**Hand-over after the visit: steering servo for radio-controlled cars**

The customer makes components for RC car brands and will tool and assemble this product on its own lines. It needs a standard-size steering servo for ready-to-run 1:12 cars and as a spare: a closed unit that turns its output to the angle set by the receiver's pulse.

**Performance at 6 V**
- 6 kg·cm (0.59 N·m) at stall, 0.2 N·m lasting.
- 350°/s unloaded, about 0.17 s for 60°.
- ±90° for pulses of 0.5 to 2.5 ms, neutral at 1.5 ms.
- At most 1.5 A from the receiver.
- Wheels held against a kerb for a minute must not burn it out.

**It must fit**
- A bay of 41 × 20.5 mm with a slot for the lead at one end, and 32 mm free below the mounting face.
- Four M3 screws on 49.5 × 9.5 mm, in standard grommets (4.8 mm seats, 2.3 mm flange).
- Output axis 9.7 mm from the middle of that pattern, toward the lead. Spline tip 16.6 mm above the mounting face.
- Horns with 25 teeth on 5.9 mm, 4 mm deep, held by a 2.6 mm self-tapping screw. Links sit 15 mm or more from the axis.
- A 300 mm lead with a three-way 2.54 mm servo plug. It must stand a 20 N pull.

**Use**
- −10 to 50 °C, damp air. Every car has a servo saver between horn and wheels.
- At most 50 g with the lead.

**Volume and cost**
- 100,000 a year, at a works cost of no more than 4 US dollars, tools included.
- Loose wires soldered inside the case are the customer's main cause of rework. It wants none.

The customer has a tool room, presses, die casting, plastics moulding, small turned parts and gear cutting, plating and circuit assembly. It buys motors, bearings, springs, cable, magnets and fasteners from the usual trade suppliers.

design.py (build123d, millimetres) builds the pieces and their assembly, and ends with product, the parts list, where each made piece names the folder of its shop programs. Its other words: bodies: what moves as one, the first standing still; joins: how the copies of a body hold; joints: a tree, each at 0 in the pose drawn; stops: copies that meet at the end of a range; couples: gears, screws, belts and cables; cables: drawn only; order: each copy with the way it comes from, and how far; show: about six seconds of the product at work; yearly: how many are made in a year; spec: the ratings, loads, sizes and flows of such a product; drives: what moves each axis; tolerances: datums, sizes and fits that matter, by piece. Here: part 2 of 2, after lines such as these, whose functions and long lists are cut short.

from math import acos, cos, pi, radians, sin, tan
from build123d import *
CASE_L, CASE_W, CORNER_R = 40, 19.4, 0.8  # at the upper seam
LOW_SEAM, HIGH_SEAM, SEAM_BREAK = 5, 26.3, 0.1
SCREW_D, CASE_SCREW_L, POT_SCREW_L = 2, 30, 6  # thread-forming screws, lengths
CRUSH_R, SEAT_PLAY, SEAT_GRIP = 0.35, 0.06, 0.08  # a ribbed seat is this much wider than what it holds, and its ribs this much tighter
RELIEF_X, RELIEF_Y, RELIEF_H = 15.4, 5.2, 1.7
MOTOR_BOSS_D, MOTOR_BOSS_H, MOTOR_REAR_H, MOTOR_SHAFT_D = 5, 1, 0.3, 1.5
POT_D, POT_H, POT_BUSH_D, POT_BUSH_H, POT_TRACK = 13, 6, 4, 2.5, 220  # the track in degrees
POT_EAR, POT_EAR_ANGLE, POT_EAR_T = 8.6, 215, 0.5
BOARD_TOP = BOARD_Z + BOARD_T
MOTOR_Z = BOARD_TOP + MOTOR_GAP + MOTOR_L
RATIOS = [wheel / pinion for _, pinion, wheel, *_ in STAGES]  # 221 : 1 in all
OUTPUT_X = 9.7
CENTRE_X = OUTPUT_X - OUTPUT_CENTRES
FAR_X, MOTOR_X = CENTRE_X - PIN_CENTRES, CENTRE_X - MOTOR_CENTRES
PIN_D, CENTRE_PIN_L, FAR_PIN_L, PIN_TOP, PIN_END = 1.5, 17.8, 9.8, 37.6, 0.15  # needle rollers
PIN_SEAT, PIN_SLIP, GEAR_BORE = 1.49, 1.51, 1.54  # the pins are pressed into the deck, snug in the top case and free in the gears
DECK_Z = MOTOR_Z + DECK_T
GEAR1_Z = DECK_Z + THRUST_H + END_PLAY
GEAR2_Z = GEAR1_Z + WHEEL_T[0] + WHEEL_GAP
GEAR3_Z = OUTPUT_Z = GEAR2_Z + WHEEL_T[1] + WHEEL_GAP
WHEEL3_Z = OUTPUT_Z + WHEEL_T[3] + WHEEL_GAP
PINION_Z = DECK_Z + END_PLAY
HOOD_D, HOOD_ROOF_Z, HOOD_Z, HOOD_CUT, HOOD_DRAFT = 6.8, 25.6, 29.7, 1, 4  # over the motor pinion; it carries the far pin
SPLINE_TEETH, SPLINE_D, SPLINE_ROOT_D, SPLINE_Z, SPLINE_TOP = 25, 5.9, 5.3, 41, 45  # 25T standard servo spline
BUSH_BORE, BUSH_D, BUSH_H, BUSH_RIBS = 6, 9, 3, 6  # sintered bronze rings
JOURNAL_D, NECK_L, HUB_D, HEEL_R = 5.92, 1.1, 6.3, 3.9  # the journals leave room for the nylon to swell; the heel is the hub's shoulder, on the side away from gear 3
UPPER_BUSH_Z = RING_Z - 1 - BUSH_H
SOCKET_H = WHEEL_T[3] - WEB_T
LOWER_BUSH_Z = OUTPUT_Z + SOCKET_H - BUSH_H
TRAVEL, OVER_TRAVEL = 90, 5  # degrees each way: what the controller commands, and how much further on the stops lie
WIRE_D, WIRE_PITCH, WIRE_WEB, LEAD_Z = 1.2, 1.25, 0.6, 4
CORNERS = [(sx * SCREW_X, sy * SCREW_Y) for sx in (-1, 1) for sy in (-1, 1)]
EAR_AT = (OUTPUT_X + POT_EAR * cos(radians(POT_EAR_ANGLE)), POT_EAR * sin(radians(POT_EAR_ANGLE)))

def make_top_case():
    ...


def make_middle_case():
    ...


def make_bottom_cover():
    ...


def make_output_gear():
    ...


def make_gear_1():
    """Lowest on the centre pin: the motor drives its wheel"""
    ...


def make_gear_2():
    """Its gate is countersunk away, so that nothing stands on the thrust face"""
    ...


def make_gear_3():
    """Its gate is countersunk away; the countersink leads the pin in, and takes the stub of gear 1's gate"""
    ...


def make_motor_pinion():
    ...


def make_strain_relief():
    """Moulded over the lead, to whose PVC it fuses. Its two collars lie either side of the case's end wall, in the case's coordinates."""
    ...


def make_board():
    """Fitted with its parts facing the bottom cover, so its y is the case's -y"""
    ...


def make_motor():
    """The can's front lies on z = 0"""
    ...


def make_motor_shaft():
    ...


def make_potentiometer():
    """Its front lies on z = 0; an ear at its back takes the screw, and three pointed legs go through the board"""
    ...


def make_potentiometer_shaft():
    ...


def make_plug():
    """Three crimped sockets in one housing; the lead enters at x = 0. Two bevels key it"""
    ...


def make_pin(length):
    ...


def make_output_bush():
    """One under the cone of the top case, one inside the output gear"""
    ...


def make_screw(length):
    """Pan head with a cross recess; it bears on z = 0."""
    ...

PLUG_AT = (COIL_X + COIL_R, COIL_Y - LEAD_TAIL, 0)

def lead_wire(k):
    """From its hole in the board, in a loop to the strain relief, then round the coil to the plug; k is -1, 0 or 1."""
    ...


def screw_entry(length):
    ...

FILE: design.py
if __name__ == "__main__":
    bush, case_screw = make_output_bush(), make_screw(CASE_SCREW_L)
    assembly = Compound(children=[
        Location() * make_middle_case(),  # Middle case-1
        Location() * make_top_case(),  # Top case-1
        Location() * make_bottom_cover(),  # Bottom cover-1
        Location((OUTPUT_X, 0, OUTPUT_Z)) * make_output_gear(),  # Output gear-1
        Location((CENTRE_X, 0, GEAR1_Z)) * make_gear_1(),  # First gear-1
        Location((FAR_X, 0, GEAR2_Z)) * make_gear_2(),  # Second gear-1
        Location((CENTRE_X, 0, GEAR3_Z)) * make_gear_3(),  # Third gear-1
        Location((MOTOR_X, 0, PINION_Z)) * make_motor_pinion(),  # Motor pinion-1
        Location((OUTPUT_X, 0, UPPER_BUSH_Z)) * bush,  # Output bush-1
        Location((OUTPUT_X, 0, LOWER_BUSH_Z)) * bush,  # Output bush-2
        Location((CENTRE_X, 0, PIN_TOP)) * make_pin(CENTRE_PIN_L),  # Centre pin-1
        Location((FAR_X, 0, PIN_TOP)) * make_pin(FAR_PIN_L),  # Far pin-1
        Location((MOTOR_X, 0, MOTOR_Z)) * make_motor(),  # Motor-1
        Location((MOTOR_X, 0, MOTOR_Z)) * make_motor_shaft(),  # Motor shaft-1
        Location((OUTPUT_X, 0, MOTOR_Z)) * make_potentiometer(),  # Potentiometer-1
        Location((OUTPUT_X, 0, MOTOR_Z)) * make_potentiometer_shaft(),  # Potentiometer shaft-1
        Location((*EAR_AT, MOTOR_Z - POT_H - POT_EAR_T), (180, 0, 0)) * make_screw(POT_SCREW_L),  # Potentiometer screw-1
        Location((0, 0, BOARD_TOP), (180, 0, 0)) * make_board(),  # Board-1
        Location() * make_strain_relief(),  # Strain relief-1
        Location(PLUG_AT, (0, 0, -90)) * make_plug(),  # Plug-1
        *[Location((x, y, RELIEF_H), (180, 0, 0)) * case_screw for x, y in CORNERS],  # Case screw
    ])

MOTOR = "brushed DC motor 030, flat can 15.5 x 12 x 18, three-pole ferrite, 6 V, 14700 rpm, stall 4.3 mN m at 1.3 A, shaft 1.5 with a straight knurl"
POTENTIOMETER = f"servo potentiometer 13 mm, 5k linear, {POT_TRACK} deg, shaft 3 with two flats, long board legs"
BLACK = "#3b3c38 plastic"
Z, BELOW = [0, 0, 1], [0, 0, -1]
SMALL_BAND, JOURNAL_BAND, AXIS_ZONE = [-0.033, 0.033], [-0.04, 0.04], 0.12  # what a precision mould holds

product = {
    "name": "Standard-size RC steering servo, 6 kg cm",
    "yearly": 100000,
    "pieces": {
        "Top case": {"folder": "top_case", "material": "PA6-GF30", "finish": BLACK},
        "Middle case": {"folder": "middle_case", "material": "PA6-GF30", "finish": BLACK},
        "Bottom cover": {"folder": "bottom_cover", "material": "PA6-GF30", "finish": BLACK},
        "Output gear": {"folder": "output_gear", "material": "PA6-GF30", "finish": "#262624 plastic"},
        "First gear": {"folder": "first_gear", "material": "PBT-GF30", "finish": "#efeadb plastic"},
        "Second gear": {"folder": "second_gear", "material": "PA6-GF30", "finish": "#e2dcc6 plastic"},
        "Third gear": {"folder": "third_gear", "material": "PBT-GF30", "finish": "#e2dcc6 plastic"},
        "Motor pinion": {"folder": "motor_pinion", "material": "brass C360", "finish": "brass"},
        "Strain relief": {"folder": "strain_relief", "material": "TPU", "finish": "black rubber"},
        "Board": {"folder": "board", "material": "FR4", "finish": "green plastic"},
        "Output bush": {"bought": "sintered bronze bush 6 x 9 x 3, sized and oiled", "material": "sintered bronze", "finish": "bronze", "grams": 0.7},
        "Centre pin": {"bought": "needle roller 1.5 x 17.8, hardened and ground", "material": "bearing steel 100Cr6", "finish": "steel", "grams": 0.25},
        "Far pin": {"bought": "needle roller 1.5 x 9.8, hardened and ground", "material": "bearing steel 100Cr6", "finish": "steel", "grams": 0.14},
        "Motor": {"bought": MOTOR, "material": "steel", "finish": "zinc steel", "grams": 13},
        "Motor shaft": {"bought": MOTOR, "material": "steel", "finish": "steel", "grams": 0.3},
        "Potentiometer": {"bought": POTENTIOMETER, "material": "steel", "finish": "zinc steel", "grams": 1.8},
        "Potentiometer shaft": {"bought": POTENTIOMETER, "material": "brass", "finish": "brass", "grams": 0.7},
        "Plug": {"bought": "JR servo plug, 3 sockets at 2.54 mm, 3 A, crimped on a flat lead of 300 mm, 26 AWG", "material": "PBT", "finish": "black plastic", "grams": 0.6},
        "Case screw": screw_entry(CASE_SCREW_L),
        "Potentiometer screw": screw_entry(POT_SCREW_L),
    },
    "bodies": {
        "case": ["Middle case-1"],
        "output": ["Output gear-1", "Output bush-2", "Potentiometer shaft-1"],  # the shaft's flats are pinched in the gear's slot
        "third gear": ["Third gear-1"],
        "second gear": ["Second gear-1"],
        "first gear": ["First gear-1"],
        "rotor": ["Motor shaft-1", "Motor pinion-1"],
    },
    "joins": [
        ["Motor pinion-1", "Motor shaft-1", "press"],  # on the shaft's knurl
        ["Motor-1", "Middle case-1", "glue"],
        ["Board-1", "Motor-1", "solder"],
        ["Board-1", "Potentiometer-1", "solder"],
        ["Centre pin-1", "Middle case-1", "press"],
        ["Far pin-1", "Middle case-1", "press"],
        ["Output bush-1", "Top case-1", "press"],  # both bushes between crush ribs
        ["Output bush-2", "Output gear-1", "press"],
    ],
    "joints": [
        {"name": "output", "type": "hinge", "on": "case", "moves": "output", "at": [OUTPUT_X, 0, UPPER_BUSH_Z], "axis": Z, "range": [-TRAVEL, TRAVEL]},
        {"name": "third gear", "type": "hinge", "on": "case", "moves": "third gear", "at": [CENTRE_X, 0, WHEEL3_Z], "axis": Z},
        {"name": "second gear", "type": "hinge", "on": "case", "moves": "second gear", "at": [FAR_X, 0, WHEEL3_Z], "axis": Z},
        {"name": "first gear", "type": "hinge", "on": "case", "moves": "first gear", "at": [CENTRE_X, 0, GEAR2_Z], "axis": Z},
        {"name": "rotor", "type": "hinge", "on": "case", "moves": "rotor", "at": [MOTOR_X, 0, MOTOR_Z], "axis": Z},
    ],
    "couples": [
        {"follows": "third gear", "drive": "output", "ratio": -RATIOS[3], "between": ["Third gear-1", "Output gear-1"]},
        {"follows": "second gear", "drive": "third gear", "ratio": -RATIOS[2], "between": ["Second gear-1", "Third gear-1"]},
        {"follows": "first gear", "drive": "second gear", "ratio": -RATIOS[1], "between": ["First gear-1", "Second gear-1"]},
        {"follows": "rotor", "drive": "first gear", "ratio": -RATIOS[0], "between": ["Motor pinion-1", "First gear-1"]},
    ],
    "stops": [{"joint": "output", "at": side * (TRAVEL + OVER_TRAVEL), "between": ["Output gear-1", "Top case-1"]} for side in (-1, 1)],
    # Lead and bridge leave 0.95 of the motor's 4.3 mN m; x 221 x 0.66 of efficiency that is 0.59 N m at stall, and a third of it for long.
    # The greased train slows the motor to 12900 rpm; / 221 that is 350 deg/s, or 0.17 s for 60 deg.
    "drives": [{"joint": "output", "by": ["Motor-1", "Motor shaft-1"], "rated": 0.2, "peak": 0.59, "speed": 350, "brake": False}],
    # 6 V rail: from the receiver through Plug and the red and brown wires, 7 mA idle, 0.2 A running, 1.3 A at stall; it feeds the bridge and the regulator.
    # 3.3 V rail: from the regulator on Board, 250 mA at most; it feeds the controller and the potentiometer.
    # Motor: on the board's bridge of four MOSFETs (4 A), its tags soldered into the board, so it has no cable. Plus on the tag away from the key turns it clockwise.
    # Potentiometer: on the controller's analogue input, its legs soldered into the board. Command pulse: 3 to 6 V, on the timer input, by the orange wire.
    # There is no brake, fuse or stop button. The controller's program halves the drive after 2 s of stall, and with no pulse it turns the bridge off.
    "cables": [{"d": WIRE_D, "finish": colour, "through": lead_wire(k)} for k, colour in ((-1, "#5a4034 plastic"), (0, "#c4222e plastic"), (1, "#e08a3c plastic"))],
    # With every size at its limit the meshes open by 0.18 at most and keep a contact ratio over 1; backlash and the gears' float take up the 0.06 by which they can close.
    "tolerances": {
        "Middle case": {
            "datums": [[0, -CASE_W / 2 + 0.4, HIGH_SEAM], [CENTRE_X, 0, DECK_Z - 0.5], [OUTPUT_X + JOURNAL_D / 2, 0, LOWER_BUSH_Z + 1]],
            "features": [
                {"at": [CENTRE_X, 0, DECK_Z - 0.5], "d": PIN_SEAT, "size": SMALL_BAND},
                {"at": [FAR_X, 0, HOOD_Z - 1], "d": PIN_SEAT, "size": SMALL_BAND, "position": AXIS_ZONE},
                {"at": [MOTOR_X, 0, MOTOR_Z + 0.7], "d": MOTOR_BOSS_D + SEAT_PLAY, "size": [-0.04, 0.04], "position": AXIS_ZONE},
                {"at": [OUTPUT_X, 0, LOWER_BUSH_Z + 1], "d": JOURNAL_D, "size": JOURNAL_BAND, "position": AXIS_ZONE},
            ],
        },
        "Top case": {
            "datums": [[0, -CASE_W / 2 + 0.4, HIGH_SEAM], [CENTRE_X, 0, PIN_TOP - 1], [OUTPUT_X + (BUSH_D + SEAT_PLAY) / 2, 0, UPPER_BUSH_Z + 1]],
            "features": [
                {"at": [CENTRE_X, 0, PIN_TOP - 1], "d": PIN_SLIP, "size": SMALL_BAND},
                {"at": [FAR_X, 0, PIN_TOP - 0.5], "d": PIN_SLIP, "size": SMALL_BAND, "position": AXIS_ZONE},
                {"at": [OUTPUT_X, 0, UPPER_BUSH_Z + 1], "d": BUSH_D + SEAT_PLAY, "size": [-0.045, 0.045], "position": AXIS_ZONE},
            ],
        },
        "Output gear": {
            "features": [
                {"at": [0, 0, SOCKET_H - 1], "d": BUSH_D + SEAT_PLAY, "size": [-0.045, 0.045]},
                {"at": [0, JOURNAL_D / 2, UPPER_BUSH_Z + 1 - OUTPUT_Z], "size": JOURNAL_BAND},
            ],
        },
        **{gear: {"features": [{"at": [0, GEAR_BORE / 2, z], "size": SMALL_BAND}]} for gear, z in (("First gear", 1), ("Second gear", 7), ("Third gear", 3))},
    },
    "order": [
        {"put": ["Middle case-1"]},
        {"put": ["Centre pin-1", "Far pin-1"], "from": Z, "travel": 15},
        {"put": ["Potentiometer-1", "Potentiometer shaft-1"], "from": BELOW, "travel": 32},
        {"put": ["Potentiometer screw-1"], "from": BELOW, "travel": 22},
        {"group": "motor", "steps": [{"put": ["Motor-1", "Motor shaft-1"]}, {"put": ["Motor pinion-1"], "from": Z, "travel": 5}]},
        {"put": ["@motor"], "from": BELOW, "travel": 25},
        # The lead, with plug and strain relief on it, is soldered to the board on the bench. The three go in together, the board over
        # the motor's tags and the potentiometer's legs onto its ledges, and these five joints are soldered from the open side.
        {"put": ["Board-1", "Strain relief-1", "Plug-1"], "from": BELOW, "travel": 5},
        {"put": ["First gear-1"], "from": Z, "travel": 16},
        {"put": ["Second gear-1"], "from": Z, "travel": 14},
        {"group": "output", "steps": [{"put": ["Output gear-1"]}, {"put": ["Output bush-2"], "from": BELOW, "travel": 6}]},
        {"put": ["@output"], "from": Z, "travel": 12},
        {"put": ["Third gear-1"], "from": Z, "travel": 18},  # teeth, pins and bushes are then greased; the grease is no piece
        {"group": "top", "steps": [{"put": ["Top case-1"]}, {"put": ["Output bush-1"], "from": BELOW, "travel": 15}]},
        {"put": ["@top"], "from": Z, "travel": 20},
        {"put": ["Bottom cover-1"], "from": BELOW, "travel": 6},
        {"put": [f"Case screw-{n}" for n in (1, 2, 3, 4)], "from": BELOW, "travel": 36},
    ],
    "show": [
        {"move": {"output": 45}, "seconds": 0.8},
        {"move": {"output": -45}, "seconds": 1.2},
        {"move": {"output": TRAVEL}, "seconds": 1.5},
        {"move": {"output": -TRAVEL}, "seconds": 1.8},
        {"move": {"output": 0}, "seconds": 1},
    ],
    "spec": {
        "size": [None, None, SPLINE_TOP],
        "grams": 43,
        "volts": 6,
        "watts": 7.8,  # at stall
        "use": "vehicle",
        "celsius": [-10, 50],
        "loads": [{"joint": "output", "newton_metres": 0.59}],
    },
}
